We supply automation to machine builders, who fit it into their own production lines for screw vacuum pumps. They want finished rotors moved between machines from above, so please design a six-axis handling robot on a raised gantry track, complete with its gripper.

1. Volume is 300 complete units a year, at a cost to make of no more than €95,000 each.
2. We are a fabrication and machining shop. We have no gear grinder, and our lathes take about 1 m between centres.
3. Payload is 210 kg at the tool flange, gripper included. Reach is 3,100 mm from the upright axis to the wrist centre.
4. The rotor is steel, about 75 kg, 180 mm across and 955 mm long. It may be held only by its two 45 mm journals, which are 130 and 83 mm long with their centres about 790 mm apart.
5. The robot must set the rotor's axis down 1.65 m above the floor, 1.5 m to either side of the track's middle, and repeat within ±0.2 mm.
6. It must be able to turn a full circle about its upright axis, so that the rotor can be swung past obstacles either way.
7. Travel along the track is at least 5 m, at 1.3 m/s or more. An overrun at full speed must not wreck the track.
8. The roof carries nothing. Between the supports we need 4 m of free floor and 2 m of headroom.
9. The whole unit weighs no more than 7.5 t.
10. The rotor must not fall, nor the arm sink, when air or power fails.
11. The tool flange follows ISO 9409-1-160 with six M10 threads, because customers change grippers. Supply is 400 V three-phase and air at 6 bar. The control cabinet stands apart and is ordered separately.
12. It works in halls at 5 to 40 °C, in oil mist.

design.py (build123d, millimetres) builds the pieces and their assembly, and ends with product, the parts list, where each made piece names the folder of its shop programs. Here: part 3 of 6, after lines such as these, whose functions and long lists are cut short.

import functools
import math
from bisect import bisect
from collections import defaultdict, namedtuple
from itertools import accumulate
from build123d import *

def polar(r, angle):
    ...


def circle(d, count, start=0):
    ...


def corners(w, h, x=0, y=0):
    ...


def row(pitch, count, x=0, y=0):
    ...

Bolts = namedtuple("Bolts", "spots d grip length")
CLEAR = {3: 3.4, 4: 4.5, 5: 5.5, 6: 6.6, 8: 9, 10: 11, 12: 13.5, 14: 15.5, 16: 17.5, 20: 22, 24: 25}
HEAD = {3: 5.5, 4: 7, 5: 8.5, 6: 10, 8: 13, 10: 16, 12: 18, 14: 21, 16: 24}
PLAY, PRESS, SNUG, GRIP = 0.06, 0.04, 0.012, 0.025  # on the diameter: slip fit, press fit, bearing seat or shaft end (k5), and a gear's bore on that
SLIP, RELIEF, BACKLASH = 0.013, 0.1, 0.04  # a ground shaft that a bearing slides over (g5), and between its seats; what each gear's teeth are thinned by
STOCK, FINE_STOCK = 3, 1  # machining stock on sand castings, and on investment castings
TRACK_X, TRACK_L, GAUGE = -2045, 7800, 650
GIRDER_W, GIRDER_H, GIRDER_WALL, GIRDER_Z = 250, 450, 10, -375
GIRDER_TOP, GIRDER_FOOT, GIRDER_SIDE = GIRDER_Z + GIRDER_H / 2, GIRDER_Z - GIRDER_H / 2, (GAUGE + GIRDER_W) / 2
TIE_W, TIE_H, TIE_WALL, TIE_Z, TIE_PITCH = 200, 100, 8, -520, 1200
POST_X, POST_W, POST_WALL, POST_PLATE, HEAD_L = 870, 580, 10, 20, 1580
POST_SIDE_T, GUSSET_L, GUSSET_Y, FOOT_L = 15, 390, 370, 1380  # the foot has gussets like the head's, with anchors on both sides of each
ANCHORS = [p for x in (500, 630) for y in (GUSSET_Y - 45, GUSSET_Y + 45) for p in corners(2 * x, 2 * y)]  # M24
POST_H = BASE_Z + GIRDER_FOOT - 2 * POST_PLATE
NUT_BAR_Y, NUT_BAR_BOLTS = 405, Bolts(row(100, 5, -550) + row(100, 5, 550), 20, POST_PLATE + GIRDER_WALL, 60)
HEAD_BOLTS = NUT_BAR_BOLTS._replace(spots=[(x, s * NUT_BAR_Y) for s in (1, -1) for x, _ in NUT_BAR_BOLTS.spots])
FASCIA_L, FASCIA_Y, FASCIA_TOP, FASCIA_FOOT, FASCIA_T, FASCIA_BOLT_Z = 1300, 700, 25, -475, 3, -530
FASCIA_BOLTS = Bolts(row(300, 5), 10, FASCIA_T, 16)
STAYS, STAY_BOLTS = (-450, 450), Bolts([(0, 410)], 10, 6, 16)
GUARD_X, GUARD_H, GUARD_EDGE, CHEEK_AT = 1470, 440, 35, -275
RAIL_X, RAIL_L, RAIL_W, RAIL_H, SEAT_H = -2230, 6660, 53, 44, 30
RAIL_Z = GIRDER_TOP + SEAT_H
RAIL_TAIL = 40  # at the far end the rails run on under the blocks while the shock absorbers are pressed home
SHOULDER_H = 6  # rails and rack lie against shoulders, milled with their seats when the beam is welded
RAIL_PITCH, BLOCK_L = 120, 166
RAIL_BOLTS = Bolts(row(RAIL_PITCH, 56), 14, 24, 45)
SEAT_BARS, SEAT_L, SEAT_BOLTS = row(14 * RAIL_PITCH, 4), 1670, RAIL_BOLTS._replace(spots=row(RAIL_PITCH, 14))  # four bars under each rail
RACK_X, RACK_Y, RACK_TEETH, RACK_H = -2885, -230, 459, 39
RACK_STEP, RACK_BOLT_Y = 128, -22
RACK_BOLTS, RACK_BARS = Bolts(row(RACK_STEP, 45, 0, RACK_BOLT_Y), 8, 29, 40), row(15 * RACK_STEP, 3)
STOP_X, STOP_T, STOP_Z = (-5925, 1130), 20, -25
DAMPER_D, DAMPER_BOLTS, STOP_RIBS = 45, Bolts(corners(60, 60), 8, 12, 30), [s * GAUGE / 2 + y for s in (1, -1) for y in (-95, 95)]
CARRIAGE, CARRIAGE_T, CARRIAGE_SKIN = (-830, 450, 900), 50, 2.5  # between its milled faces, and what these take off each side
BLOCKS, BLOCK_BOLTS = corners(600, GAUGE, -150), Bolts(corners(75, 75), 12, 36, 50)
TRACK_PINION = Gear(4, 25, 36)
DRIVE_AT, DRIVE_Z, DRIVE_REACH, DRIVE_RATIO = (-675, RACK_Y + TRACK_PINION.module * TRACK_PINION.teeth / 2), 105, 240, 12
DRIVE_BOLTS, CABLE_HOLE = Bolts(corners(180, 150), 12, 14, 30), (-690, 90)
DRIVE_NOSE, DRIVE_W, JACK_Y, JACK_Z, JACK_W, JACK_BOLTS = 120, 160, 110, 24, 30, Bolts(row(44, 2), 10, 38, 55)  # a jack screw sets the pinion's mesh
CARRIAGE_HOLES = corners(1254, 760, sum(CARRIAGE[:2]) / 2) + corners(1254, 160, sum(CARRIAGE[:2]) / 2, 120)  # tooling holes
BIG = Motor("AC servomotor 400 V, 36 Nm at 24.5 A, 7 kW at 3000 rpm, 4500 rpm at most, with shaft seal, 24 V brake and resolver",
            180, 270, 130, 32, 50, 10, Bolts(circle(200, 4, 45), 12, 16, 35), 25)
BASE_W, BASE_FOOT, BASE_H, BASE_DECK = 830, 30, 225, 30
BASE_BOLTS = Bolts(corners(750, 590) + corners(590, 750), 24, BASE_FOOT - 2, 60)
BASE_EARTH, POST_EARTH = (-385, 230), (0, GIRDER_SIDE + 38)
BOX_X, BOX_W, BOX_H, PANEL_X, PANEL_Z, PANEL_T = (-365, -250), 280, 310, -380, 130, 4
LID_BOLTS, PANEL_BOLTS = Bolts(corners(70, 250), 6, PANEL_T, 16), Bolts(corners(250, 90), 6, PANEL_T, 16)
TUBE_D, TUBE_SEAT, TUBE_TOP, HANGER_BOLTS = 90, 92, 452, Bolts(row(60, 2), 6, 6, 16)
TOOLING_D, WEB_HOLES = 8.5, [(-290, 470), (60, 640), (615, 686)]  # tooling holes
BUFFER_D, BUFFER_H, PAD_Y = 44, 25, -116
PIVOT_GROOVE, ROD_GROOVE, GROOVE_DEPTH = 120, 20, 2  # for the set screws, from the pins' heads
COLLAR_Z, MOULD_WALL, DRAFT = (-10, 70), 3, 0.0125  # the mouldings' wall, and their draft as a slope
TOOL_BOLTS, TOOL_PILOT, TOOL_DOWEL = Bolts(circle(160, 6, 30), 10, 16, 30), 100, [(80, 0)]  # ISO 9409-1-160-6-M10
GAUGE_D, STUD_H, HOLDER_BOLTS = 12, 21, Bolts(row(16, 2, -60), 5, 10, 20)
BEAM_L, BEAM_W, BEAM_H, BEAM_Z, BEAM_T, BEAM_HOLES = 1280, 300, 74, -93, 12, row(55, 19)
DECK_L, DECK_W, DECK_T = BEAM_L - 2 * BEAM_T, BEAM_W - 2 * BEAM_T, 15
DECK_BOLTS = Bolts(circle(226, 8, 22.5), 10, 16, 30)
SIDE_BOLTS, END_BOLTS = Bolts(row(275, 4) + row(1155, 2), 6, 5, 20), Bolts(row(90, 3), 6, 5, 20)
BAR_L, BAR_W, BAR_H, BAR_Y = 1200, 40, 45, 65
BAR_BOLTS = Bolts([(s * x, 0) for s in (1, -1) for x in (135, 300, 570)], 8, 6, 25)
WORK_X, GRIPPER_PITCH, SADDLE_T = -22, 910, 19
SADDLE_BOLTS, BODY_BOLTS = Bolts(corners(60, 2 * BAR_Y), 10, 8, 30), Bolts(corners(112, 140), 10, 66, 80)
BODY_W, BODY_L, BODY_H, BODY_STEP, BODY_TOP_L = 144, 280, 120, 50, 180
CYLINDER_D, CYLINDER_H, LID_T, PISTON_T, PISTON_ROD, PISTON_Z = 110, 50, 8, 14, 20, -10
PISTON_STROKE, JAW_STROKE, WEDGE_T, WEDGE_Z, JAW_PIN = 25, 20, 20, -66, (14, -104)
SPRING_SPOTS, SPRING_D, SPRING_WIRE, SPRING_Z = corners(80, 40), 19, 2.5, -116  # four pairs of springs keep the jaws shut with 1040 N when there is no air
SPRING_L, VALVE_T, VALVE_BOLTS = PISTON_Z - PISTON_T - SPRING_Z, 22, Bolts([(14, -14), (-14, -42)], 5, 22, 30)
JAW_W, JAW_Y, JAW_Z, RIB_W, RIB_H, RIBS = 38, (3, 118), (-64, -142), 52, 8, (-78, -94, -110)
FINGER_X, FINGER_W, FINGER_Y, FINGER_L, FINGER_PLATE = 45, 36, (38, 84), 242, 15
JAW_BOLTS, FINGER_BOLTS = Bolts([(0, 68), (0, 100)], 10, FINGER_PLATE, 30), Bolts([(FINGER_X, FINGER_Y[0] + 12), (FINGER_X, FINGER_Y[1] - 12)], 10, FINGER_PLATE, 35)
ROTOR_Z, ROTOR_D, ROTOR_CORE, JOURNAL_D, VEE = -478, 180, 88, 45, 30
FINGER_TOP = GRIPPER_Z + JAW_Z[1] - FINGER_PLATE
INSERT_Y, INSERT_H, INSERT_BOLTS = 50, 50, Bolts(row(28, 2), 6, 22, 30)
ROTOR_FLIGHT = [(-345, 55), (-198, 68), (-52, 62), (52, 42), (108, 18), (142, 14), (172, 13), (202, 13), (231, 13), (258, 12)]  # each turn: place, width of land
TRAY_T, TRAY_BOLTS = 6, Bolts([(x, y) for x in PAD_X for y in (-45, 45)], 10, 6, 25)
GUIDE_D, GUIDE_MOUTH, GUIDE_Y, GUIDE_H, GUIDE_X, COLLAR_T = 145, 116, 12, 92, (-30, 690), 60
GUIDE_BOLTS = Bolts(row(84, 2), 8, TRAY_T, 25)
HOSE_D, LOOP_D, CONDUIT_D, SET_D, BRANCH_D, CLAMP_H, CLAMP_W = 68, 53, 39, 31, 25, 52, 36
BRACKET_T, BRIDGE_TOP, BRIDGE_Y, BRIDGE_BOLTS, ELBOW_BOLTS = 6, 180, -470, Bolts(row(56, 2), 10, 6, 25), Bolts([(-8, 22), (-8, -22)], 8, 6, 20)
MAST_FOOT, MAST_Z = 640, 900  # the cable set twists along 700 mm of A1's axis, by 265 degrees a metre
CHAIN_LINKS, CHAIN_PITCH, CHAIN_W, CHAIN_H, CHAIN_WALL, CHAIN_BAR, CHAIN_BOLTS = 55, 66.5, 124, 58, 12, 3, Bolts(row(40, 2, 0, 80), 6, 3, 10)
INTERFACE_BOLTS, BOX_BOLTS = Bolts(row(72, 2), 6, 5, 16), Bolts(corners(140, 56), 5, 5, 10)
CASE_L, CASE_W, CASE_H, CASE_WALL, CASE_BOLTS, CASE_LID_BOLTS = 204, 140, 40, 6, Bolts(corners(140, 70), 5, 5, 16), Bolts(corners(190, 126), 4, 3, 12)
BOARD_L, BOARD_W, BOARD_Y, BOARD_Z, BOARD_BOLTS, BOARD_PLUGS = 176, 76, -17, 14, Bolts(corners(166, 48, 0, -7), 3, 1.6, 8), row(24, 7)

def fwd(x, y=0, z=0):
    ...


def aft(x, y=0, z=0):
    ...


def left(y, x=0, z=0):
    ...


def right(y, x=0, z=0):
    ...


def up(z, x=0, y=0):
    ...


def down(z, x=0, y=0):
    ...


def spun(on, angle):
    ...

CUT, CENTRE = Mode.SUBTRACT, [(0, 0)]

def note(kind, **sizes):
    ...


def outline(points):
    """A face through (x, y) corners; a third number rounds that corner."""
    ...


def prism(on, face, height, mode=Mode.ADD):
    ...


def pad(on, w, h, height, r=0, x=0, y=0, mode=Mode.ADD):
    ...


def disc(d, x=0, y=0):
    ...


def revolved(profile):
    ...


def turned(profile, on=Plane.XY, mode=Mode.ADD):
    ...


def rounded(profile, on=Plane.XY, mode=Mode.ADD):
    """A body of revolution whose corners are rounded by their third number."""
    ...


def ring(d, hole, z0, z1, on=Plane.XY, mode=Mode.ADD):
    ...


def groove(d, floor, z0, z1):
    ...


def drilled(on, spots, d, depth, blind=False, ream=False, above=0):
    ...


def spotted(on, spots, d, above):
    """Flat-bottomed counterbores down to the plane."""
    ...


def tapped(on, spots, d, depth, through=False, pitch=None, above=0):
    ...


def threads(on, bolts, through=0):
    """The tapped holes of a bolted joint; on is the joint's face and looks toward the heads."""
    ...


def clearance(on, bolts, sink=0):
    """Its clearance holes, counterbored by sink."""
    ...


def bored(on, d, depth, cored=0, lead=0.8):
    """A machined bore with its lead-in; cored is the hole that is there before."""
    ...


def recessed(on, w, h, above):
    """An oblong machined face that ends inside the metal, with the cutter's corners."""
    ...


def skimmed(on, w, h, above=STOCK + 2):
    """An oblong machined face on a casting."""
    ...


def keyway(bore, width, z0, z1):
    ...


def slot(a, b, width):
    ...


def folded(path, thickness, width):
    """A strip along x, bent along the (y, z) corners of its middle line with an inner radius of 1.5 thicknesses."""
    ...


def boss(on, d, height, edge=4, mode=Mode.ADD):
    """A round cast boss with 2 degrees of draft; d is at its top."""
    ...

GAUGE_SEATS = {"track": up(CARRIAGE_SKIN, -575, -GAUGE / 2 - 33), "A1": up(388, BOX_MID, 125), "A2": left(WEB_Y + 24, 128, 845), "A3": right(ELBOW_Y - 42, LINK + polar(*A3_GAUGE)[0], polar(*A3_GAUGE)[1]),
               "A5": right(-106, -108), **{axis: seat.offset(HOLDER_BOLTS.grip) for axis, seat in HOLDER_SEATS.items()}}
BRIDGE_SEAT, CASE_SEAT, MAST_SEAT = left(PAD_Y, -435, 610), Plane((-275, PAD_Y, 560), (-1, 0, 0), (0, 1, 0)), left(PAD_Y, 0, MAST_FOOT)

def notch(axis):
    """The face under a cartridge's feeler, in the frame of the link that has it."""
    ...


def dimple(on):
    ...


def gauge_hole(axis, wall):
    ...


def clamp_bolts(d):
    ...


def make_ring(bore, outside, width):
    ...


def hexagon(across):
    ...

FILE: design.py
def make_screw(d, length):
    with BuildPart() as screw:
        turned([(0, -length), (d / 2, -length, min(0.12 * d, 0.6)), (d / 2, 0), (0, 0)])
        if d in HEAD:
            turned([(0, 0), (HEAD[d] / 2, 0), (HEAD[d] / 2, d, 0.09 * d), (0, d)])
            prism(up(0.45 * d), hexagon(round(1.65 * d) / 2), d, CUT)
        else:
            prism(Plane.XY, hexagon(1.5 * d), 0.625 * d)
    return screw.part


def make_set_screw(d, length):
    """Also a taper plug, which sits flush."""
    with BuildPart() as screw:
        turned([(0, -length), (d / 2, -length, 0.6), (d / 2, 0), (0, 0)])
        prism(down(0), hexagon(d / 2), 0.4 * length, CUT)
    return screw.part


def make_dowel(d):
    with BuildPart() as dowel:
        turned([(0, 0), ((d + SNUG) / 2, 0, 0.5), ((d + SNUG) / 2, 2 * d, 0.5), (0, 2 * d)])
    return dowel.part


def make_diamond_pin(d, land=1.5):
    """Its head bears on two lands only, square to the line to the round dowel"""
    with BuildPart() as pin:
        turned([(0, 0), ((d + SNUG) / 2, 0, 0.5), ((d + SNUG) / 2, d), ((d - SLIP) / 2, d), ((d - SLIP) / 2, 2 * d, 0.5), (0, 2 * d)])
        for side in (1, -1):
            prism(up(d), outline([(side * x, y) for x, y in ((land / 2, -d / 2), (d, -d / 2), (d, d / 2), (land / 2, d / 2), (d / 3, 0))]), d, CUT)
    return pin.part


def make_spring_dowel(d, wall=2.5, slit=1.5):
    """ISO 8752, 12.5 mm across when free and drawn as fitted. Its slit takes up the offset between a carrier's holes and its casting's"""
    r = (d + SNUG) / 2
    with BuildPart() as dowel:
        turned([(r - wall, 0), (r, 0, 1), (r, 2 * d, 1), (r - wall, 2 * d)])
        pad(up(0), r, slit, 2 * d, x=r, mode=CUT)
    return dowel.part


def make_nut(d, across, height, collar=0):
    with BuildPart() as nut:
        prism(Plane.XY, hexagon(across), height)
        if collar:
            rounded([(0, 0), (across / 2 - 0.4, 0), (across / 2 - 0.4, height + collar, 1), (0, height + collar)])
        ring(d, 0, 0, height + collar, mode=CUT)
    return nut.part


def make_gauge_cartridge(reach):
    """Its spring holds the feeler back, as drawn."""
    with BuildPart() as cartridge:
        turned([(0, -reach), (2, -reach, 1.5), (2, 3 - reach), (5, 3 - reach), (5, -9), (GAUGE_D / 2, -9), (GAUGE_D / 2, 10, 1), (0, 10)])
        prism(Plane.XY, hexagon(14), 5)
    return cartridge.part


def make_gauge_stud():
    with BuildPart() as part:
        add(make_studded(11, STUD_H, 8, 9, 1))
        prism(Plane.XY, hexagon(12), STUD_H - 4)
        dimple(up(STUD_H))
    return part.part


def make_earth_stud():
    """The cable's lug lies between its collar and its nut."""
    with BuildPart() as part:
        ring(8, 0, -11, 20)
        prism(Plane.XY, hexagon(19), 8)
        prism(up(10), hexagon(13), 6.5)
    return part.part


def make_studded(d, height, thread, length, edge=2, socket=0, hole=0):
    """A round bought part that screws in by its stud: buffer, plug, gauge stud, socket, fitting."""
    with BuildPart() as part:
        rounded([(hole / 2, -length), (thread / 2, -length), (thread / 2, 0), (d / 2, 0), (d / 2, height, edge), (hole / 2, height)])
        if socket:
            prism(down(height), hexagon(socket), socket * 0.7, CUT)
    return part.part


# ---------------------------------------------------------------- gantry and track
def box_tube(w, h, wall, length):
    pad(fwd(-length / 2), w, h, length, 2 * wall)
    pad(fwd(-length / 2), w - 2 * wall, h - 2 * wall, length, wall, mode=CUT)


FASCIAS = [x for x, _ in row(FASCIA_L, TRACK_L // FASCIA_L)]


def make_girder(side):
    """Half of the track's length; the far half is the same pair, turned about and butt-welded on"""
    middle = TRACK_L / 4
    with BuildPart() as girder:
        box_tube(GIRDER_W, GIRDER_H, GIRDER_WALL, TRACK_L / 2)
        for x in (x - middle for x in FASCIAS if x > 0):
            threads((left if side > 0 else right)(side * GIRDER_W / 2, x, FASCIA_BOLT_Z - GIRDER_Z), FASCIA_BOLTS, GIRDER_WALL)
            for u in STAYS:
                threads(spun(up(GIRDER_H / 2, x + u, -side * GAUGE / 2), 90 - 90 * side), STAY_BOLTS, GIRDER_WALL)
        drilled(down(-GIRDER_H / 2, POST_X - TRACK_X - middle, side * (NUT_BAR_Y - GAUGE / 2)), NUT_BAR_BOLTS.spots, CLEAR[NUT_BAR_BOLTS.d], GIRDER_WALL)
    return girder.part


def make_cross_tie():
    with BuildPart() as tie:
        box_tube(TIE_W, TIE_H, TIE_WALL, GAUGE - GIRDER_W)
    return tie.part


def make_seat(length, y0, y1, shoulder, bolts):
    """From y0 to y1, with its shoulder on the side of y0."""
    with BuildPart() as seat:
        pad(Plane.XY, length, y1 - y0, SEAT_H + SHOULDER_H, y=(y0 + y1) / 2)
        pad(up(SEAT_H), length, y1 - shoulder, SHOULDER_H, y=(y1 + shoulder) / 2, mode=CUT)
        note("shoulder", y=shoulder)
        threads(up(SEAT_H), bolts, SEAT_H)
        if bolts is SEAT_BOLTS:
            dimple(notch("track"))
    return seat.part


def make_rail_seat():
    return make_seat(SEAT_L, -40, 30, -RAIL_W / 2, SEAT_BOLTS)


def make_rack_seat():
    return make_seat(1910, -45, -5, TRACK_PINION.module - RACK_H, RACK_BOLTS._replace(spots=row(RACK_STEP, 15, 0, RACK_BOLT_Y)))


def make_nut_bar():
    with BuildPart() as bar:
        pad(Plane.XY, HEAD_L - 20, 40, SEAT_H)
        threads(up(SEAT_H), NUT_BAR_BOLTS, SEAT_H)
    return bar.part


def make_post_face():
    with BuildPart() as plate:
        pad(Plane.XY, POST_W, POST_H, POST_WALL, y=-POST_H / 2)
        pad(Plane.XY, 480, 136, POST_WALL, 36, y=-100, mode=CUT)
        drilled(up(POST_WALL), corners(510, 140, 0, -100), 10, POST_WALL)
    return plate.part


def make_post_side():
    with BuildPart() as plate:
        pad(Plane.XY, 2 * (GIRDER_SIDE - POST_WALL), POST_H, POST_SIDE_T, y=-POST_H / 2)
    return plate.part


def make_gusset():
    with BuildPart() as gusset:
        prism(up(-POST_WALL / 2), outline([(0, 0), (0, -720), (20, -720), (GUSSET_L, -20), (GUSSET_L, 0)]), POST_WALL)
    return gusset.part


def make_post_head():
    with BuildPart() as plate:
        pad(Plane.XY, HEAD_L, 2 * GIRDER_SIDE + 30, POST_PLATE, 10)
        drilled(up(POST_PLATE), HEAD_BOLTS.spots, CLEAR[HEAD_BOLTS.d], POST_PLATE)
    return plate.part


def make_post_foot():
    with BuildPart() as plate:
        pad(Plane.XY, FOOT_L, 2 * GIRDER_SIDE + 120, POST_PLATE, 20)
        drilled(up(POST_PLATE), ANCHORS, 26, POST_PLATE)
        tapped(up(POST_PLATE), [POST_EARTH], 8, POST_PLATE, True)
    return plate.part


def make_fascia():
    y, side = FASCIA_Y - FASCIA_T / 2, GIRDER_SIDE + FASCIA_T / 2
    with BuildPart() as fascia:
        folded([(y, FASCIA_TOP), (y, FASCIA_FOOT), (side, FASCIA_FOOT), (side, FASCIA_FOOT - 100)], FASCIA_T, FASCIA_L - 3)
        clearance(left(GIRDER_SIDE, 0, FASCIA_BOLT_Z), FASCIA_BOLTS)
    return fascia.part


def make_fascia_stay():
    t = STAY_BOLTS.grip
    y, z = FASCIA_Y - FASCIA_T - t / 2, GIRDER_TOP + t / 2
    with BuildPart() as stay:
        folded([(390, z), (y, z), (y, z + 60)], t, 50)
        clearance(up(GIRDER_TOP), STAY_BOLTS)
    return stay.part


def make_end_guard():
    """Stands on the last fascia; its x is upright."""
    with BuildPart() as guard:
        folded([(0, -GUARD_EDGE), (0, 0), (380, 0), (380, 230)], FASCIA_T, GUARD_H)
    return guard.part

def make_stop_plate(tall):
    shape = [(-690, 590, 10), (-560, 590, 10), (0, 470, 10), (GIRDER_SIDE - 20, 175, 10)] if tall else [(20 - GIRDER_SIDE, 175, 10), (GIRDER_SIDE - 20, 175, 10)]
    with BuildPart() as plate:
        prism(Plane.XY, outline([(shape[0][0], 0), *shape, (GIRDER_SIDE - 20, 0)]), STOP_T)
        for y, z in row(GAUGE, 2, 0, STOP_Z - GIRDER_TOP):
            drilled(up(STOP_T, y, z), CENTRE, DAMPER_D + 1, STOP_T)
            threads(up(STOP_T, y, z), DAMPER_BOLTS, STOP_T)
    return plate.part


def make_stop_cheek():
    """Braces the tall stop along the front girder, up to the guard."""
    with BuildPart() as cheek:
        prism(up(-5), outline([(0, 0), (560, 0), (560, 520, 10), (130, 520, 10), (30, 470), (0, 470)]), 10)
    return cheek.part


def make_stop_rib():
    """Ties a stop to a girder, over the girder's web"""
    with BuildPart() as rib:
        prism(up(-7.5), outline([(0, 0), (125, 0), (125, 12), (15, 92), (0, 92)]), 15)
    return rib.part


def make_track_buffer():
    with BuildPart() as damper:
        pad(Plane.XY, 76, 76, DAMPER_BOLTS.grip, 6)
        turned([(0, -130), (DAMPER_D / 2, -130, 2), (DAMPER_D / 2, DAMPER_BOLTS.grip), (8, DAMPER_BOLTS.grip), (8, 60), (19, 60), (19, 72, 3), (0, 72)])
        clearance(Plane.XY, DAMPER_BOLTS)
    return damper.part


def rail_section(room=0):
    w = RAIL_W / 2 + room
    return outline([(s * y, z) for s in (1, -1) for y, z in ((w, 0), (w, 12), (w - 8, 18 + room), (w - 8, 26 - room), (w, 32 - room), (w, RAIL_H + room))[::s]])


def make_rail():
    with BuildPart() as rail:
        prism(fwd(-RAIL_L / 2 - RAIL_TAIL), rail_section(), RAIL_L + RAIL_TAIL)
        clearance(Plane.XY, RAIL_BOLTS, RAIL_H - RAIL_BOLTS.grip)
    return rail.part


def make_guide_block():
    top = -CARRIAGE_T - RAIL_Z
    with BuildPart() as guide:
        pad(up(13), 118, 100, top - 13)
        pad(up(14), BLOCK_L, 96, top - 17)
        prism(fwd(-100), rail_section(0.04), 200, CUT)
        drilled(up(top), BLOCK_BOLTS.spots, BLOCK_BOLTS.d, 18)
    return guide.part


RACK_PITCH = math.pi * TRACK_PINION.module


def make_rack():
    m, slope = TRACK_PINION.module, math.tan(math.radians(20))
    teeth = [(x + s * (RACK_PITCH / 4 - h * slope), h) for x, _ in row(RACK_PITCH, RACK_TEETH) for s, h in ((-1, -1.25 * m), (-1, m), (1, m), (1, -1.25 * m))]
    with BuildPart() as rack:
        prism(Plane.XY, outline([(teeth[0][0], m - RACK_H), *teeth, (teeth[-1][0], m - RACK_H)]), RACK_H)
        clearance(Plane.XY, RACK_BOLTS, RACK_H - RACK_BOLTS.grip)
    return rack.part


def make_carriage():
    x0, x1, width = CARRIAGE
    raw, under, t = up(CARRIAGE_SKIN), up(-CARRIAGE_T - CARRIAGE_SKIN), CARRIAGE_T + 2 * CARRIAGE_SKIN
    with BuildPart() as plate:
        pad(under, x1 - x0, width, t, 40, (x0 + x1) / 2)
        ring(560, 0, 0, t, under, CUT)
        pad(under, 200, 180, t, 50, *CABLE_HOLE, CUT)
        for face, w, h in ((up(0), BASE_W + 6, width + 24), (up(0, DRIVE_AT[0], DRIVE_AT[1] + 20), 216, 230),
                           *((down(-CARRIAGE_T, *spot), BLOCK_L + 10, 110) for spot in BLOCKS)):
            recessed(face, w, h, CARRIAGE_SKIN)
        bored(up(0, *DRIVE_AT), DRIVE_NOSE + 3, CARRIAGE_T + CARRIAGE_SKIN, 112)
        threads(up(0, *DRIVE_AT), DRIVE_BOLTS)
        threads(up(0, DRIVE_AT[0], DRIVE_AT[1] + JACK_Y), JACK_BOLTS)
        threads(up(0), BASE_BOLTS, CARRIAGE_T + CARRIAGE_SKIN)
        for angle in (0, 180):
            threads(spun(DRIVER_SEAT, angle), CHAIN_BOLTS)
        for spot in BLOCKS:
            clearance(up(-CARRIAGE_T, *spot), BLOCK_BOLTS, CARRIAGE_T + CARRIAGE_SKIN - BLOCK_BOLTS.grip)
        gauge_hole("track", t)
        drilled(raw, CARRIAGE_HOLES, TOOLING_D, t)
    return plate.part


def make_jack_block():
    with BuildPart() as jack:
        pad(Plane.XY, 70, JACK_W, JACK_BOLTS.grip)
        clearance(Plane.XY, JACK_BOLTS)
        tapped(left(JACK_W / 2, 0, JACK_Z), CENTRE, 12, JACK_W, True)
    return jack.part


def make_track_gearbox():
    face = right(-DRIVE_REACH, 0, DRIVE_Z)
    with BuildPart() as case:
        pad(Plane.XY, 210, 180, DRIVE_BOLTS.grip, 14)
        pad(Plane.XY, 150, DRIVE_W, 180, 12)
        ring(DRIVE_NOSE - PLAY, 0, -70, 0)
        ring(150, 0, -170, 0, face)
        pad(face.offset(-24), BIG.square, BIG.square, 24, 28)
        ring(BIG.spigot, 0, -5, 0, face, CUT)
        ring(50 + PLAY, 0, 20.5 - DRIVE_REACH, 0, face, CUT)
        ring(70, 0, -80.05, -69.95, face, CUT)
        ring(40 + PLAY, 0, -70, 150, mode=CUT)
        ring(60, 0, -50.05, -39.95, mode=CUT)
        drilled(face, BIG.bolts.spots, BIG.bolts.d, 24)
        clearance(Plane.XY, DRIVE_BOLTS)
    return case.part


def make_gearbox_input():
    with BuildPart() as shaft:
        ring(50, 0, 21 - DRIVE_REACH, -7)
        ring(69, 0, -80, -70)
        ring(BIG.shaft + PLAY / 2, 0, -52, 0, mode=CUT)
        keyway(BIG.shaft, BIG.key, -52, 0)
    return shaft.part


def make_gearbox_output():
    with BuildPart() as shaft:
        ring(40, 0, -80, 149.9)
        ring(40 + SNUG, 0, RAIL_Z + 2, -80)
        ring(59, 0, -50, -40)
        pad(up(RAIL_Z + 4), 12, 11.96, 32, x=18.5)
    return shaft.part


# ---------------------------------------------------------------- tool
def make_tool_adapter():
    with BuildPart() as adapter:
        turned([(40, BEAM_Z, 1), (125, BEAM_Z, 1), (125, BEAM_Z + DECK_BOLTS.grip, 1), (95, BEAM_Z + DECK_BOLTS.grip), (95, 0, 1), (TOOL_PILOT / 2 - PLAY / 2, 0),
                (TOOL_PILOT / 2 - PLAY / 2, 6, 0.8), (40, 6, 1)])
        clearance(down(0), TOOL_BOLTS, -BEAM_Z - TOOL_BOLTS.grip)
        drilled(up(0), TOOL_DOWEL, 10, 14, blind=True, ream=True)
        drilled(down(BEAM_Z), DECK_BOLTS.spots, CLEAR[DECK_BOLTS.d], DECK_BOLTS.grip)
    return adapter.part


def make_beam_deck():
    with BuildPart() as deck:
        pad(up(-DECK_T), DECK_L, DECK_W, DECK_T)
        threads(up(0), DECK_BOLTS, DECK_T)
        for s in (1, -1):
            clearance(up(-DECK_T, 0, s * BAR_Y), BAR_BOLTS, DECK_T - BAR_BOLTS.grip)
        for edge in (left(DECK_W / 2, 0, -DECK_T / 2), right(-DECK_W / 2, 0, -DECK_T / 2)):
            threads(edge, SIDE_BOLTS)
        for edge in (fwd(DECK_L / 2, 0, -DECK_T / 2), aft(-DECK_L / 2, 0, -DECK_T / 2)):
            threads(edge, END_BOLTS)
        for seat, bolts in DECK_MOUNTS.values():
            threads(seat, bolts, DECK_T)
        for d, seat in LEAD_GUIDES.items():
            threads(seat, clamp_bolts(d), DECK_T)
        prism(down(0), disc(GROMMET_D, DECK_HOLE[0], -DECK_HOLE[1]), DECK_T, CUT)
        tapped(up(0), [EYE_BOLT], 12, DECK_T, True)
    return deck.part


def make_beam_side():
    with BuildPart() as side:
        pad(Plane.XY, BEAM_L, BEAM_H, BEAM_T, y=(DECK_T - BEAM_H) / 2)
        with Locations(*[(x, -33) for x, _ in BEAM_HOLES]):
            Cylinder(21, 3 * BEAM_T, mode=CUT)
        clearance(Plane.XY, SIDE_BOLTS, BEAM_T - SIDE_BOLTS.grip)
    return side.part


def make_beam_end():
    with BuildPart() as end:
        pad(Plane.XY, DECK_W, BEAM_H, BEAM_T, y=(DECK_T - BEAM_H) / 2)
        prism(Plane.XY, disc(700, 0, -400), BEAM_T, CUT)
        clearance(Plane.XY, END_BOLTS, BEAM_T - END_BOLTS.grip)
    return end.part


GRIPPERS = [x for x, _ in row(GRIPPER_PITCH, 2, WORK_X)]


def make_beam_bar():
    with BuildPart() as bar:
        pad(up(-BAR_H), BAR_L, BAR_W, BAR_H)
        threads(up(0), BAR_BOLTS)
        tapped(down(-BAR_H, END_SENSOR_X), CENTRE, 8, 10)
        threads(down(-BAR_H), STRAP_BOLTS)
        threads(down(-BAR_H), SADDLE_BOLTS._replace(spots=[(x + u, 0) for x in GRIPPERS for u, v in SADDLE_BOLTS.spots if v > 0]))
    return bar.part


def make_saddle():
    with BuildPart() as saddle:
        pad(Plane.XY, BODY_W, BODY_TOP_L + 10, SADDLE_T, 6)
        clearance(down(SADDLE_T), SADDLE_BOLTS, SADDLE_T - SADDLE_BOLTS.grip)
        threads(down(0), BODY_BOLTS, SADDLE_T)
    return saddle.part


AIR_PORTS = [fwd(BODY_W / 2, y, z) for y, z in ((-14, -10), (14, 4 - CYLINDER_H))]
# The sensor measures the gap between the two jaws' ribs: 46 open, 6 on a journal, 3 shut empty
SWITCH_SEAT, SWITCH_REACH = fwd(BODY_W / 2, 0, RIBS[1] + RIB_H / 2), (BODY_W - RIB_W) / 2 - 1


def make_gripper_body():
    with BuildPart() as body:
        pad(up(-BODY_H), BODY_W, BODY_L, BODY_H - BODY_STEP, 4)
        pad(up(-BODY_STEP), BODY_W, BODY_TOP_L, BODY_STEP)
        bored(up(0), CYLINDER_D + 10, LID_T, lead=0.5)
        bored(up(-LID_T), CYLINDER_D, CYLINDER_H - LID_T)
        bored(up(-CYLINDER_H), 28, 5, lead=0)
        drilled(up(-CYLINDER_H - 5), CENTRE, PISTON_ROD, -JAW_Z[0] - CYLINDER_H - 5, ream=True)
        pad(up(-BODY_H), JAW_W, BODY_L, BODY_H + JAW_Z[0], mode=CUT)
        for z in RIBS:
            pad(up(z), RIB_W, BODY_L, RIB_H, mode=CUT)
        clearance(down(0), BODY_BOLTS, BODY_H - BODY_BOLTS.grip)
        for port in AIR_PORTS:
            drilled(port, CENTRE, 4, 22)
        threads(fwd(BODY_W / 2), VALVE_BOLTS)
        spotted(up(SPRING_Z), SPRING_SPOTS, SPRING_D + 1, -CYLINDER_H - SPRING_Z)
        drilled(SWITCH_SEAT, CENTRE, 12.5, 26, blind=True)
        tapped(SWITCH_SEAT.offset(-26), CENTRE, 12, (BODY_W - JAW_W) / 2 - 26, True, 1)
    return body.part


def make_grip_valve():
    """Lies on the gripper's two ports with its own O-rings; each side opens only while the other has air."""
    with BuildPart() as valve:
        pad(fwd(BODY_W / 2, 0, -30), 50, 58, VALVE_T, 5)
        clearance(fwd(BODY_W / 2), VALVE_BOLTS)
        for port in AIR_PORTS:
            drilled(port.offset(VALVE_T), CENTRE, 10, 8)
            drilled(port.offset(VALVE_T), CENTRE, 4, VALVE_T)
    return valve.part


def make_grip_spring(d, wire):
    """Of shot-peened valve spring wire, drawn as fitted. The outer one has 19 working coils and is 130 long when free; the inner one, wound the other way, has 28 and is 123 long."""
    return make_ring(d - 2 * wire, d, SPRING_L)


def make_cylinder_lid():
    r = CYLINDER_D / 2 + 5 - PLAY / 2
    with BuildPart() as lid:
        turned([(0, -LID_T), (r, -LID_T, 0.5), (r, 0, 0.5), (0, 0)])
        groove(2 * r, CYLINDER_D + 7, -5.5, -2.5)
    return lid.part


def make_gripper_piston():
    r, rod = CYLINDER_D / 2 - 0.05, PISTON_ROD / 2 - PLAY / 2
    with BuildPart() as piston:
        turned([(4.5, WEDGE_Z), (rod, WEDGE_Z, 1), (rod, PISTON_Z - PISTON_T), (r, PISTON_Z - PISTON_T, 3), (r, PISTON_Z, 2), (7.5, PISTON_Z), (7.5, WEDGE_Z + 45), (4.5, WEDGE_Z + 45)])
        groove(2 * r, CYLINDER_D - 5, PISTON_Z - 8, PISTON_Z - 4)
    return piston.part


def wedge_body():
    """Lies flat: its x is the jaws' way, its y the piston's."""
    z, top = JAW_PIN[1], WEDGE_Z + FINE_STOCK
    with BuildPart() as body:
        prism(up(-FINE_STOCK), outline([(-47, top, 3), (-47, z + 16, 6), (-24, z - 12, 6), (24, z - 12, 6), (47, z + 16, 6), (47, top, 3)]), WEDGE_T + 2 * FINE_STOCK)
    return body.part


def make_wedge():
    y, z = JAW_PIN
    with BuildPart() as wedge:
        add(wedge_body())
        for face in (up(WEDGE_T, 0, WEDGE_Z - 25), down(0, 0, WEDGE_Z - 25)):
            skimmed(face, 98, 56, FINE_STOCK + 1)
        skimmed(left(WEDGE_Z, 0, WEDGE_T / 2), 98, WEDGE_T + 4, FINE_STOCK + 1)
        for s in (1, -1):
            track = slot((s * (y - 0.06 * JAW_STROKE), z - 0.06 * PISTON_STROKE), (s * (y + 1.06 * JAW_STROKE), z + 1.06 * PISTON_STROKE), 10.1)
            prism(Plane.XY, track, WEDGE_T, CUT)
            note("slot", on=up(WEDGE_T), face=track, depth=WEDGE_T)
        tapped(left(WEDGE_Z, 0, WEDGE_T / 2), CENTRE, 8, 17)
    return wedge.part


def jaw_body():
    y, length, s = sum(JAW_Y) / 2, JAW_Y[1] - JAW_Y[0], FINE_STOCK
    half = [(JAW_W / 2 + s, JAW_Z[1] - s), (JAW_W / 2 + s, RIBS[-1] - s, 1), (RIB_W / 2 + s / 2, RIBS[-1] - s), (RIB_W / 2 + s / 2, RIBS[0] + RIB_H + s),
            (JAW_W / 2 + s, RIBS[0] + RIB_H + s, 1), (JAW_W / 2 + s, JAW_Z[0] - 1)]
    with BuildPart() as body:
        prism(right(y + length / 2), outline(half + [(-x, *more) for x, *more in half[::-1]]), length)
        pad(up(JAW_Z[1] - s), WEDGE_T + 1, 108, BODY_H, 6.5, mode=CUT)
    return body.part


def make_jaw():
    y, length = sum(JAW_Y) / 2, JAW_Y[1] - JAW_Y[0]
    with BuildPart() as guide:
        pad(up(JAW_Z[1]), JAW_W - 0.1, length, JAW_Z[0] - JAW_Z[1], y=y)
        for z in RIBS:
            pad(up(z + 0.04), RIB_W - 1, length, RIB_H - 0.08, y=y)
    with BuildPart() as jaw:
        add(jaw_body())
        add(guide.part, mode=Mode.INTERSECT)
        drilled(fwd(RIB_W / 2, *JAW_PIN), CENTRE, 9.97, RIB_W, ream=True)
        threads(down(JAW_Z[1]), JAW_BOLTS._replace(spots=[(x, -y) for x, y in JAW_BOLTS.spots]))
    return jaw.part


def make_finger_plate():
    with BuildPart() as plate:
        prism(up(-FINGER_PLATE / 2), outline([(-20, 50, 4), (10, FINGER_Y[0], 4), (FINGER_X + 20, FINGER_Y[0], 4), (FINGER_X + 20, FINGER_Y[1] + 2, 4), (20, 118, 4), (-20, 118, 4)]), FINGER_PLATE)
        clearance(up(-FINGER_PLATE / 2), JAW_BOLTS)
        clearance(up(-FINGER_PLATE / 2), FINGER_BOLTS)
    return plate.part


def finger_body():
    """Lies flat: its x is the jaws' way, its y is up."""
    (a, b), z, seat = FINGER_Y, ROTOR_Z - FINGER_TOP, INSERT_Y - FINE_STOCK
    top, foot = z + INSERT_H / 2, z - INSERT_H / 2
    with BuildPart() as body:
        prism(up(-FINGER_W / 2), outline([(a, FINE_STOCK), (a, top + 30, 3), (seat, top + 12, 11), (seat, foot - 12, 8), (a - 4, foot - 12, 2), (a - 4, foot - 22, 2), (INSERT_Y, foot - 28, 11),
                                          (INSERT_Y, 12 - FINGER_L, 11), (a - 14, 9 - FINGER_L, 2), (a - 14, -FINGER_L, 2), (b, -FINGER_L, 4), (b, FINE_STOCK)]), FINGER_W)
    return body.part


def make_finger():
    (a, b), z = FINGER_Y, ROTOR_Z - FINGER_TOP
    with BuildPart() as finger:
        add(finger_body())
        skimmed(left(0, (a + b) / 2), b - a + 2, FINGER_W + 2, FINE_STOCK + 1)
        recessed(aft(INSERT_Y, z), INSERT_H + 4, FINGER_W + 24, FINE_STOCK + 1)
        threads(left(0), FINGER_BOLTS._replace(spots=[(y, 0) for _, y in FINGER_BOLTS.spots]))
        clearance(fwd(INSERT_Y, z), INSERT_BOLTS, b - INSERT_Y - INSERT_BOLTS.grip)
    return finger.part


def make_vee_insert():
    root, h = JOURNAL_D / 2 / math.cos(math.radians(VEE)), INSERT_H / 2
    lip = root - (h - 4) * math.tan(math.radians(VEE))
    with BuildPart() as insert:
        prism(up(-FINGER_W / 2 + 2), outline([(INSERT_Y, -h), (INSERT_Y, h), (lip, h), (lip, h - 4), (root, 0, 9), (lip, 4 - h), (lip, -h)]), FINGER_W - 4)
        threads(fwd(INSERT_Y), INSERT_BOLTS)
    return insert.part


def make_rotor():
    """The screw rotor of a vacuum pump: one flight whose pitch falls toward the outlet."""
    with BuildPart() as rotor:
        stations = []
        for turn, ((z0, w0), (z1, w1)) in enumerate(zip(ROTOR_FLIGHT, ROTOR_FLIGHT[1:])):
            stations += [(30 * k, z0 + (z1 - z0) * k / 12, w0 + (w1 - w0) * k / 12) for k in range(12)]
        rails = [Edge.make_spline([Vector(*polar(r, a), z + s * w / 2) for a, z, w in stations], parameters=list(range(len(stations))))
                 for r, s in ((ROTOR_CORE / 2 - 4, -1.2), (ROTOR_D / 2, -1), (ROTOR_D / 2, 1), (ROTOR_CORE / 2 - 4, 1.2))]
        faces = [Face.make_surface_from_curves(a, b) for a, b in zip(rails, rails[1:] + rails[:1])]
        add(Solid(Shell(faces + [Face(Wire.make_polygon([e @ t for e in rails])) for t in (0, 1)])).fix())
        ring(2 * ROTOR_D, 0, -420, -312, mode=CUT)
        j = JOURNAL_D / 2
        turned([(0, -510), (j - 4, -510, 1), (j - 4, -480), (j, -480), (j, -350), (j + 6, -350), (j + 6, -316), (ROTOR_CORE / 2, -316), (ROTOR_CORE / 2, 275), (36, 280), (36, 305),
                (30, 305), (30, 335), (j, 335), (j, 418), (30, 418), (30, 445, 3), (0, 445)])
    return rotor.part


# ---------------------------------------------------------------- hose pack and electrics
CAP_BOLTS = Bolts(circle(170, 4, 45), 6, 10, 20)
OUTRIGGER_BOLTS = Bolts(row(90, 2, -150, 150), 8, TRAY_T, 25)
CAP_W = 156
NOSE_LOCKS = [fwd(CAP_W / 2, 0, CAP_BOLTS.grip / 2), aft(-CAP_W / 2, 0, CAP_BOLTS.grip / 2)]
DECK_MOUNTS = {"Service unit": (up(0, -530, -105), Bolts(row(160, 2), 6, 8, 20)), "Air reservoir": (up(0, -265, -105), Bolts(row(216, 2), 6, 8, 20)),
               "Hose holder": (up(0, -227, -12), Bolts(row(90, 2, 0, -16), 8, BRACKET_T, 20))}
ISLAND_SEAT, ISLAND_BOLTS, ISLAND_X, ISLAND_H, KNOB_SEAT, KNOB_STEM = right(-CLAMP_H - BRACKET_T, 0, 104), Bolts(corners(100, 76), 6, 10, 16), (-140, 106), 52, right(-22, 52, 40), 8
LEAD_GUIDES, GROMMET_D = {SET_D: up(0, 160, -95), BRANCH_D: down(-DECK_T, -170)}, 56
DECK_HOLE, EYE_BOLT, SENSOR_TILT = (235, 0), (530, -100), 24
STRAP_W, STRAP_BOLTS, RANGER_AT, END_SENSOR_X = 26, Bolts(row(158, 2, 39), 6, 6, 16), (62, -98), 560
SOCKETS = {"X30": -45, "X31": 25, "X71": 60, "air": 92}  # motors, resolver data, tool bus and air, across the base's panel
PANEL_SOCKETS = dict(zip(SOCKETS, ("Motor socket", "Round socket", "Bus socket", "Air bulkhead")))
TROUGH_AT, TROUGH_L, CHAIN_ENDS, TIE_BACK = (TRACK_X, CABLE_HOLE[1] - 20, TIE_Z + TIE_H / 2), 2 * TIE_PITCH - 10, (-2620, -420), 70  # the chain is fed at the middle of the travel
FEED_SEAT, DRIVER_SEAT = up(TROUGH_AT[2] + BRACKET_T, CHAIN_ENDS[0], TROUGH_AT[1]), down(-CARRIAGE_T - CARRIAGE_SKIN, CHAIN_ENDS[1], TROUGH_AT[1])
CHAIN_AXIS = CHAIN_H / 2 + 0.25  # from either seat
CHAIN_R = (DRIVER_SEAT.origin.Z - FEED_SEAT.origin.Z) / 2 - CHAIN_AXIS
SPARE_SEAT, COIL_TIES, COIL_R = fwd(60, 0, 31), row(16, 3, 505, 245), 82
TRAY_REAR, SLIDE_PAD, SLIDE_BOLTS = -700, (300, 132, 10), Bolts(corners(270, 104), 6, 10, 25)
SLIDE_SEAT = up(TRAY_T, -425, 28)
SLIDER_L, HOSE_DRAW, RETURN_D, RETURN_WIRE = 120, 450, GUIDE_D - 11, 8  # the spring draws the hose back with 90 to 760 N
RETURN_L, SLIDER_BOLTS = GUIDE_X[1] - GUIDE_X[0] - SLIDER_L, Bolts([(52, -77), (52, -103)], 6, MOULD_WALL, 16)
SLIDER_NUTS = left(SLIDER_BOLTS.grip, -2 * SLIDER_BOLTS.spots[0][0])
WRIST_DRAW = {"A4": HOSE_DRAW, "A5": 120, "A6": HOSE_DRAW}
RING_OUTSIDE, RING_WIDTH = 92, 34
LOOP_LINE = [(-59, 312, 243), (-168, 328, 238), (-276, 345, 233), (-386, 351, 228), (-492, 327, 226), (-577, 261, 230), (-609, 161, 240), (-586, 58, 254), (-507, -14, 266),
             (-401, -41, 274), (-292, -38, 278), (-184, -18, 279)]
HANG_LINE = [(739, 15, 284), (845, -1, 310), (946, -33, 336), (1044, -80, 348), (1134, -138, 329), (1209, -190, 269), (1262, -223, 180), (1296, -231, 76), (1329, -222, -28),
             (1380, -207, -124), (1460, -199, -195)]
HOSE_BAND_W, HOSE_BAND_T = 64, 8
OUTRIGGER_CLAMP = spun(up(TRAY_T, 70, 318), 187)


def make_tray():
    """The coil of spare cable hangs from the bars at the end of its tongue."""
    (x, y), front = COIL_TIES[1], GUIDE_X[1] + 10
    tongue = [(x + 10, 90, 8), (x + 10, y - 40), (x + 20, y - 20), (x + 20, y + 20, 4), (x - 20, y + 20, 4), (x - 20, y - 20), (x - 10, y - 40), (x - 10, 90, 8)]
    with BuildPart() as tray:
        prism(Plane.XY, outline([(TRAY_REAR, -110, 8), (-130, -110, 8), (-130, -70, 8), (front, -70, 8), (front, 90, 8), *tongue, (-60, 90, 8), (-60, 186, 8), (TRAY_REAR + 100, 186, 40),
                                 (TRAY_REAR, 70, 40)]), TRAY_T)
        for u, v in row(16, 2, x, y):
            pad(Plane.XY, 10, 24, TRAY_T, 3, u, v, CUT)
        clearance(Plane.XY, TRAY_BOLTS)
        for x in (GUIDE_X[0] + COLLAR_T / 2, GUIDE_X[1] - COLLAR_T / 2):
            clearance(spun(up(0, x, GUIDE_Y), 90), GUIDE_BOLTS)
        clearance(Plane.XY, OUTRIGGER_BOLTS)
        drilled(SLIDE_SEAT, SLIDE_BOLTS.spots, CLEAR[SLIDE_BOLTS.d], TRAY_T)
    return tray.part


def make_slide_pad():
    """Keeps the hose's loop from chafing on the tray."""
    return make_plate(*SLIDE_PAD, SLIDE_BOLTS)


def make_guide_collar():
    with BuildPart() as collar:
        prism(Plane.XY, outline([(-70, -GUIDE_H), (70, -GUIDE_H), (80, -60, 20), (80, 80, 38), (-80, 80, 38), (-80, -60, 20)]), COLLAR_T)
        bored(up(COLLAR_T), GUIDE_D + 0.2, COLLAR_T)
        threads(up(COLLAR_T), CAP_BOLTS)
        threads(right(-GUIDE_H, 0, COLLAR_T / 2), GUIDE_BOLTS)
    return collar.part


def make_guide_cap():
    with BuildPart() as cap:
        pad(Plane.XY, CAP_W, CAP_W, CAP_BOLTS.grip, 36)
        bored(up(CAP_BOLTS.grip), GUIDE_MOUTH, CAP_BOLTS.grip, GUIDE_MOUTH - 4, 0.5)
        clearance(Plane.XY, CAP_BOLTS)
        for seat in NOSE_LOCKS:
            tapped(seat, CENTRE, 5, (CAP_W - GUIDE_MOUTH) / 2 + 1, True)
    return cap.part


def make_guide_nose():
    r, seat, z = HOSE_D / 2 + 8, GUIDE_MOUTH / 2 - 0.15, CAP_BOLTS.grip
    with BuildPart() as nose:
        turned([(r, -5, 3), (seat, -5, 1), (seat, z), (74, z, 8), (74, 80, 6), (r, 80, 10)])
        groove(148, 120, 22, 54)
        groove(2 * seat, GUIDE_MOUTH - 2 * GROOVE_DEPTH, 2, 8)
    return nose.part


def seat_wall(out):
    """Radius and place along the spring seat's inside, or so far out from it: funnel, throat and sleeve."""
    sleeve, throat = GUIDE_MOUTH / 2 - 1 - MOULD_WALL + out, HOSE_D / 2 + out
    return [(sleeve + 3, 0), (throat, SLIDER_L / 2 + 1), (throat, SLIDER_L - 1), (sleeve, SLIDER_L + 45), (sleeve, SLIDER_L + RETURN_L - HOSE_DRAW - 5)]


def drafted(z0, z1):
    """All that lies between two levels over the plane y = 0, with draft at both."""
    return Solid.extrude(fwd(-100) * outline([(0, z0), (80, z0 + 80 * DRAFT), (80, z1 - 80 * DRAFT), (0, z1)]), (200, 0, 0))


@functools.cache
def seat_room():
    inside = seat_wall(0)
    ribs = [p for z, _ in row(12, 4, 0.75 * SLIDER_L) for p in ((HOSE_D / 2, z - 2), (HOSE_D / 2 - 1.5, z - 0.5), (HOSE_D / 2 - 1.5, z + 0.5), (HOSE_D / 2, z + 2))]
    with BuildPart() as room:
        rounded([(0, -10), (inside[0][0], -10), *inside[:2], *ribs, *inside[2:4], (inside[4][0], inside[4][1] + 10), (0, inside[4][1] + 10)])
    return room.part


def make_spring_seat():
    """One of two like halves, screwed together round the hose. The ribs lie in its corrugations, and the sleeve ends the stroke on the guide's nose."""
    outside, d = seat_wall(MOULD_WALL), GUIDE_D - 9
    end = outside[-1][1]
    with BuildPart() as seat:
        add(revolved([(0, 0), *outside, (0, end)]) & drafted(0, end))
        for z in (0, SLIDER_L / 2, SLIDER_L - 3.6):  # discs that guide it; the spring bears on the last
            add(Solid.make_cylinder(d / 2, SLIDER_L) & drafted(z, z + 3.6))
        pad(left(0, 0, 0.75 * SLIDER_L), d - 4, SLIDER_L / 2 - 4, SLIDER_BOLTS.grip)
        roots = seat.edges().filter_by_position(Axis.Z, SLIDER_L / 2 - 1, SLIDER_L + 1).filter_by_position(Axis.Y, 2, d)
        fillet(roots.filter_by(lambda edge: math.hypot((edge @ 0.5).X, (edge @ 0.5).Y) < d / 2 - 10), MOULD_WALL / 2)
        add(seat_room(), mode=CUT)
        clearance(left(0), SLIDER_BOLTS)
        clearance(SLIDER_NUTS.offset(-SLIDER_BOLTS.grip), SLIDER_BOLTS)
    return seat.part


def make_wear_ring():
    """Slit, to spring over the hose; its rib lies in one of the hose's grooves"""
    r, w = HOSE_D / 2, RING_WIDTH / 2
    with BuildPart() as wear:
        rounded([(r, -w, 2), (RING_OUTSIDE / 2, -w, 9), (RING_OUTSIDE / 2, w, 9), (r, w, 2), (r, 1), (r - 2, 0.5), (r - 2, -0.5), (r, -1)])
        pad(up(-w), RING_OUTSIDE / 2, 0.5, RING_WIDTH, x=RING_OUTSIDE / 2, mode=CUT)
    return wear.part


def make_hose_band():
    r, w = HOSE_D / 2, HOSE_BAND_W / 2
    with BuildPart() as band:
        rounded([(r, -w, 1), (r + HOSE_BAND_T, -w, 4), (r + HOSE_BAND_T, w, 4), (r, w, 1)])
    return band.part


def make_return_spring():
    return make_ring(RETURN_D - 2 * RETURN_WIRE, RETURN_D, RETURN_L)


def make_bush(bore, outside, width, edge=0.5):
    with BuildPart() as bush:
        turned([(bore / 2, 0, edge), (outside / 2, 0, edge), (outside / 2, width, edge), (bore / 2, width, edge)])
    return bush.part


def make_hose_clamp(d):
    """Its foot is on z = 0, the hose runs along x."""
    bolts = clamp_bolts(d)
    with BuildPart() as clamp:
        pad(Plane.XY, CLAMP_W - 4, 2 * bolts.spots[0][1] + 16, bolts.grip, 6)
        pad(Plane.XY, CLAMP_W - 8, 0.7 * d, CLAMP_H - d / 2 + 2)
        rounded([(0, -CLAMP_W / 2), (d / 2 + 9, -CLAMP_W / 2, 4), (d / 2 + 9, CLAMP_W / 2, 4), (0, CLAMP_W / 2)], fwd(0, 0, CLAMP_H))
        rounded([(0, -CLAMP_W / 2), (d / 2 + 2, -CLAMP_W / 2), (d / 2, 4 - CLAMP_W / 2), (d / 2, CLAMP_W / 2 - 4), (d / 2 + 2, CLAMP_W / 2), (0, CLAMP_W / 2)], fwd(0, 0, CLAMP_H), CUT)
        clearance(Plane.XY, bolts)
    return clamp.part


BRIDGE_CLAMPS = {SET_D: spun(up(BRIDGE_TOP + BRACKET_T / 2, 0, -117), -90), HOSE_D: spun(right(BRIDGE_Y - PAD_Y - BRACKET_T / 2, 0, 10), -60)}


def make_hose_bridge():
    """Carries the hose over the counterbalance; its origin is its seat on the column"""
    with BuildPart() as bridge:
        folded([(BRACKET_T / 2, -25), (BRACKET_T / 2, BRIDGE_TOP), (BRIDGE_Y - PAD_Y, BRIDGE_TOP), (BRIDGE_Y - PAD_Y, -45)], BRACKET_T, 112)
        clearance(left(0), BRIDGE_BOLTS)
        for d, seat in BRIDGE_CLAMPS.items():
            threads(seat, clamp_bolts(d), BRACKET_T)
    return bridge.part


ELBOW_CLAMPS = {LOOP_D: spun(right(-40 - BRACKET_T / 2, 0, 180), -68), CONDUIT_D: spun(left(BRACKET_T / 2 - 40, 0, 140), 100)}


def make_elbow_bracket():
    """z stands out from the arm's side, x is the arm's up."""
    with BuildPart() as bracket:
        folded([(32, BRACKET_T / 2), (-40, BRACKET_T / 2), (-40, 205)], BRACKET_T, 124)
        clearance(spun(up(0, -24), -90), ELBOW_BOLTS)
        for d, seat in ELBOW_CLAMPS.items():
            threads(seat, clamp_bolts(d), BRACKET_T)
    return bracket.part


HOLDER_CLAMP = spun(left(-CLAMP_H, 0, 168), 90)


def make_hose_holder():
    """Carries the hose's end on its back, and the valve island on its front."""
    y = -CLAMP_H - BRACKET_T / 2
    with BuildPart() as holder:
        folded([(0, BRACKET_T / 2), (y, BRACKET_T / 2), (y, 186)], BRACKET_T, 124)
        clearance(Plane.XY, DECK_MOUNTS["Hose holder"][1])
        threads(HOLDER_CLAMP, clamp_bolts(HOSE_D), BRACKET_T)
        threads(ISLAND_SEAT, ISLAND_BOLTS, BRACKET_T)
    return holder.part


HANGER_CLAMP = spun(up(63, 0, 88), 90)


def make_cable_hanger():
    """Takes the cable set's strain inside the base"""
    with BuildPart() as hanger:
        folded([(-18, 3), (30, 3), (30, 60), (110, 60)], HANGER_BOLTS.grip, 90)
        clearance(Plane.XY, HANGER_BOLTS)
        threads(HANGER_CLAMP, clamp_bolts(SET_D), HANGER_BOLTS.grip)
    return hanger.part


MAST_CLAMP = spun(left(-CLAMP_H, 0, MAST_Z), -90)


def make_cable_mast():
    """Holds the cable set on A1's axis, high above the column"""
    a, b = PAD_Y + BRACKET_T / 2, -CLAMP_H - BRACKET_T / 2
    with BuildPart() as mast:
        folded([(a, MAST_FOOT - 25), (a, MAST_FOOT + 60), (b, MAST_Z - 100), (b, MAST_Z + 20)], BRACKET_T, 90)
        clearance(MAST_SEAT, BRIDGE_BOLTS)
        threads(MAST_CLAMP, clamp_bolts(SET_D), BRACKET_T)
    return mast.part


def make_outrigger():
    with BuildPart() as plate:
        prism(Plane.XY, outline([(-215, 128, 8), (-80, 128, 8), (-30, 165, 20), (150, 165, 8), (150, 290, 20), (95, 320, 20), (95, 380, 8), (40, 380, 8), (-40, 305, 20), (-290, 305, 8),
                                 (-290, 190, 8), (-215, 190, 8)]), TRAY_T)
        clearance(Plane.XY, OUTRIGGER_BOLTS)
        threads(OUTRIGGER_CLAMP, clamp_bolts(HOSE_D), TRAY_T)
    return plate.part


def make_trough():
    seat = up(BRACKET_T, CHAIN_ENDS[0] - TROUGH_AT[0])
    with BuildPart() as trough:
        folded([(-110, 90), (-110, BRACKET_T / 2), (110, BRACKET_T / 2), (110, 90)], BRACKET_T, TROUGH_L)
        for angle in (0, 180):
            threads(spun(seat, angle), CHAIN_BOLTS, BRACKET_T)
        drilled(seat, [(-TIE_BACK, s * 20) for s in (1, -1)], 12, BRACKET_T)  # for a tie round the cables from the cabinet
    return trough.part


def make_energy_chain():
    """From its fixed end's seat."""
    bend = math.pi * CHAIN_R
    lower = (CHAIN_LINKS * CHAIN_PITCH - bend + CHAIN_ENDS[1] - CHAIN_ENDS[0]) / 2
    pins = []
    for s in (k * CHAIN_PITCH for k in range(CHAIN_LINKS + 1)):
        x, z = polar(CHAIN_R, 180 * min(max(s - lower, 0), bend) / bend - 90)
        pins.append((min(s, lower, 2 * lower + bend - s) + x, CHAIN_AXIS + CHAIN_R + z))
    links = [Pos((a[0] + b[0]) / 2, (a[1] + b[1]) / 2) * Rot(0, 0, math.degrees(math.atan2(b[1] - a[1], b[0] - a[0]))) for a, b in zip(pins, pins[1:])]
    with BuildSketch() as sides:
        with Locations(links):
            RectangleRounded(CHAIN_PITCH + 24, CHAIN_H, 22)
    with BuildSketch() as bars:
        with Locations(links), GridLocations(0, CHAIN_H - CHAIN_BAR, 1, 2):
            Rectangle(26, CHAIN_BAR)
    with BuildPart() as chain:
        prism(right(CHAIN_W / 2 - CHAIN_WALL), bars.sketch, CHAIN_W - 2 * CHAIN_WALL)
        for y in (CHAIN_W / 2, CHAIN_WALL - CHAIN_W / 2):
            prism(right(y), sides.sketch, CHAIN_WALL)
        pad(up(pins[-1][1] - CHAIN_H / 2, pins[-1][0] - TIE_BACK / 2 + 10), TIE_BACK + 36, 20, CHAIN_BAR)  # the strain relief's tongue
    return chain.part


def make_chain_bracket():
    with BuildPart() as bracket:
        pad(left(CHAIN_W / 2 + 0.1, 0, 22), 64, 44, CHAIN_BOLTS.grip)
        pad(Plane.XY, 64, 26, CHAIN_BOLTS.grip, y=CHAIN_W / 2 + 15)
        clearance(Plane.XY, CHAIN_BOLTS)
    return bracket.part


INTERFACE_BOX = right(27, 0, 85)


def make_interface_bracket():
    with BuildPart() as bracket:
        folded([(-18, 2.5), (29.5, 2.5), (29.5, 125)], INTERFACE_BOLTS.grip, 160)
        clearance(Plane.XY, INTERFACE_BOLTS)
        threads(INTERFACE_BOX, BOX_BOLTS, INTERFACE_BOLTS.grip)
    return bracket.part


def make_interface_box():
    with BuildPart() as interface:
        pad(Plane.XY, 156, 72, BOX_BOLTS.grip, 4)
        pad(Plane.XY, 120, 72, 58, 6)
        clearance(Plane.XY, BOX_BOLTS)
        drilled(SPARE_SEAT, CENTRE, 20, 14)
    return interface.part


def make_spare_plug():
    with BuildPart() as plug:
        rounded([(0, -12), (10, -12), (10, 0), (26, 0, 2), (26, 45, 6), (12, 85), (12, 105, 2), (5, 125), (0, 125)])
    return plug.part


def make_plate(w, h, thickness, bolts):
    with BuildPart() as plate:
        pad(Plane.XY, w, h, thickness, 8)
        clearance(Plane.XY, bolts)
    return plate.part

def make_junction_lid():
    with BuildPart() as lid:
        add(make_plate(104, BOX_W - 4, PANEL_T, LID_BOLTS))
        drilled(up(PANEL_T), [(0, GAUGE_SEATS["A1"].origin.Y)], 16, PANEL_T)  # round A1's reference stud
    return lid.part


def make_socket_panel():
    with BuildPart() as panel:
        add(make_plate(BOX_W - 4, 124, PANEL_T, PANEL_BOLTS))
        pad(Plane.XY, 76, 38, PANEL_T, 3, SOCKETS["X30"], mode=CUT)
        threads(up(PANEL_T, SOCKETS["X30"]), SOCKET_BOLTS, PANEL_T)
        drilled(up(PANEL_T), [(x, 0) for x in list(SOCKETS.values())[1:]], 20.5, PANEL_T)
    return panel.part


SOCKET_BOLTS = Bolts(corners(90, 32), 4, 5, 10)


def make_motor_socket():
    with BuildPart() as socket:
        pad(Plane.XY, 100, 45, SOCKET_BOLTS.grip, 4)
        pad(up(-12), 75, 37, 40, 4)
        clearance(Plane.XY, SOCKET_BOLTS)
    return socket.part


def make_bus_socket():
    with BuildPart() as socket:
        add(make_studded(12, 20, 20, 12, 0.5))
        prism(Plane.XY, hexagon(22), 5)
    return socket.part


CASE_GLANDS = [left(CASE_W / 2, x, BOARD_Z + 5) for x, _ in BOARD_PLUGS]


def make_converter_case():
    with BuildPart() as case:
        pad(Plane.XY, CASE_L, CASE_W, CASE_H, 8)
        w, h = CASE_L / 2 - CASE_WALL, CASE_W / 2 - CASE_WALL
        prism(up(BOARD_Z), outline([(s * x, s * y, 7) for s in (1, -1) for x, y in ((w - 10, -h), (w, 10 - h), (w, h - 10), (w - 10, h))]), CASE_H, CUT)
        pad(up(CASE_BOLTS.grip), 158, 2 * h - 10, CASE_H, 7, mode=CUT)
        clearance(Plane.XY, CASE_BOLTS)
        threads(up(BOARD_Z, 0, BOARD_Y), BOARD_BOLTS)
        threads(up(CASE_H), CASE_LID_BOLTS)
        for seat in CASE_GLANDS:
            tapped(seat, CENTRE, 12, CASE_WALL + 6, True, 1.5)
    return case.part


def make_converter_board():
    with BuildPart() as board:
        pad(Plane.XY, BOARD_L, BOARD_W, 1.6)
        drilled(up(1.6), BOARD_BOLTS.spots, 3.2, 1.6)
    return board.part


def make_valve_island():
    """From its left end: the bus node, eight solenoids for four valves, and the input block."""
    a, b = ISLAND_X
    with BuildPart() as island:
        pad(Plane.XY, 116, 92, ISLAND_BOLTS.grip, 5)
        pad(Plane.XY, b - a, 58, 34, 3, (a + b) / 2)
        rounded([(0, 0), (25, 0, 4), (25, 66, 4), (0, 66)], fwd(a + 1, 0, 32))
        for x, _ in row(15, 8, -8):
            pad(up(34), 13, 54, 22, 2, x)
            for y in (-15, 15):
                ring(9, 0, 0, 8, up(56, x, y))
        pad(up(34), 48, 58, ISLAND_H - 34, 3, b - 24)
        clearance(Plane.XY, ISLAND_BOLTS)
    return island.part


def make_service_unit():
    """From its left end: regulator with gauge, filter, distributor, and shut-off valve."""
    bolts = DECK_MOUNTS["Service unit"][1]
    with BuildPart() as unit:
        pad(Plane.XY, 176, 46, bolts.grip, 5)
        pad(Plane.XY, 144, 36, 44, 4)
        for x, h in ((-52, 62), (4, 52), (52, 58)):
            pad(Plane.XY, 40, 44, h, 6, x)
        rounded([(0, -32), (22, -32, 3), (22, -16, 3), (0, -16)], fwd(0, 0, 38))
        boss(right(-22, -52, 36), 38, 10)
        ring(KNOB_STEM, 0, 0, 7, KNOB_SEAT)
        clearance(Plane.XY, bolts)
    return unit.part


def make_shut_off_knob():
    with BuildPart() as knob:
        rounded([(0, 7), (KNOB_STEM / 2, 7), (KNOB_STEM / 2, 0), (16, 0), (15, 10, 2), (0, 10)])
        pad(up(10), 8, 28, 12, 3)
    return knob.part


def make_air_reservoir():
    bolts = DECK_MOUNTS["Air reservoir"][1]
    with BuildPart() as reservoir:
        pad(Plane.XY, 232, 30, bolts.grip, 5)
        rounded([(0, -100), (10, -100), (10, -94), (23, -90, 9), (23, 90, 9), (10, 94), (10, 100), (0, 100)], fwd(0, 0, 32))
        for x, _ in row(110, 2):
            pad(up(0, x), 16, 28, 30)
            ring(51, 0, -8, 8, fwd(x, 0, 32))
        clearance(Plane.XY, bolts)
    return reservoir.part


def make_grommet():
    r = GROMMET_D / 2
    with BuildPart() as grommet:
        rounded([(r - 3, -DECK_T - 3), (r - 1, -DECK_T - 3), (r + 1, -DECK_T), (r, -DECK_T), (r, 0), (r + 4, 0), (r + 4, 3, 1), (r - 3, 3, 2)])
    return grommet.part


def make_jaw_switch():
    with BuildPart() as switch:
        turned([(0, -SWITCH_REACH), (6, -SWITCH_REACH, 0.5), (6, 20, 1), (0, 20)])
    return switch.part


def make_part_sensor(w, d, h):
    """Its lens is swivelled to the rotor's axis: the large one measures to the core, the small one sees the end face."""
    with BuildPart() as sensor:
        pad(Plane.XY, w, d, h, 4)
        ring(16, 0, 0, 14, Plane(Pos(0, 0, h - 8) * Rot(0, -SENSOR_TILT, 0)))
        ring(8, 0, -8, 0)
    return sensor.part


def make_sensor_bracket():
    """Two straps across the beam's bars, joined in front."""
    (a, _), (b, _), (x, y) = *STRAP_BOLTS.spots, RANGER_AT
    w, back, t = STRAP_W / 2, BAR_Y + BAR_W / 2, STRAP_BOLTS.grip
    with BuildPart() as bracket:
        prism(Plane.XY, outline([(a - w, y - 18, 6), (b + w, y - 18, 6), (b + w, back, 6), (b - w, back, 6), (b - w, y + 18, 8), (a + w, y + 18, 8), (a + w, back, 6), (a - w, back, 6)]), t)
        for s in (1, -1):
            clearance(up(0, 0, s * BAR_Y), STRAP_BOLTS)
        tapped(down(0, x, y), CENTRE, 8, t, True)
    return bracket.part


def make_eye_bolt():
    with BuildPart() as bolt:
        add(make_studded(30, 8, 12, 15))
        with Locations(right(0, 0, 27)):
            Torus(21, 6)
    return bolt.part
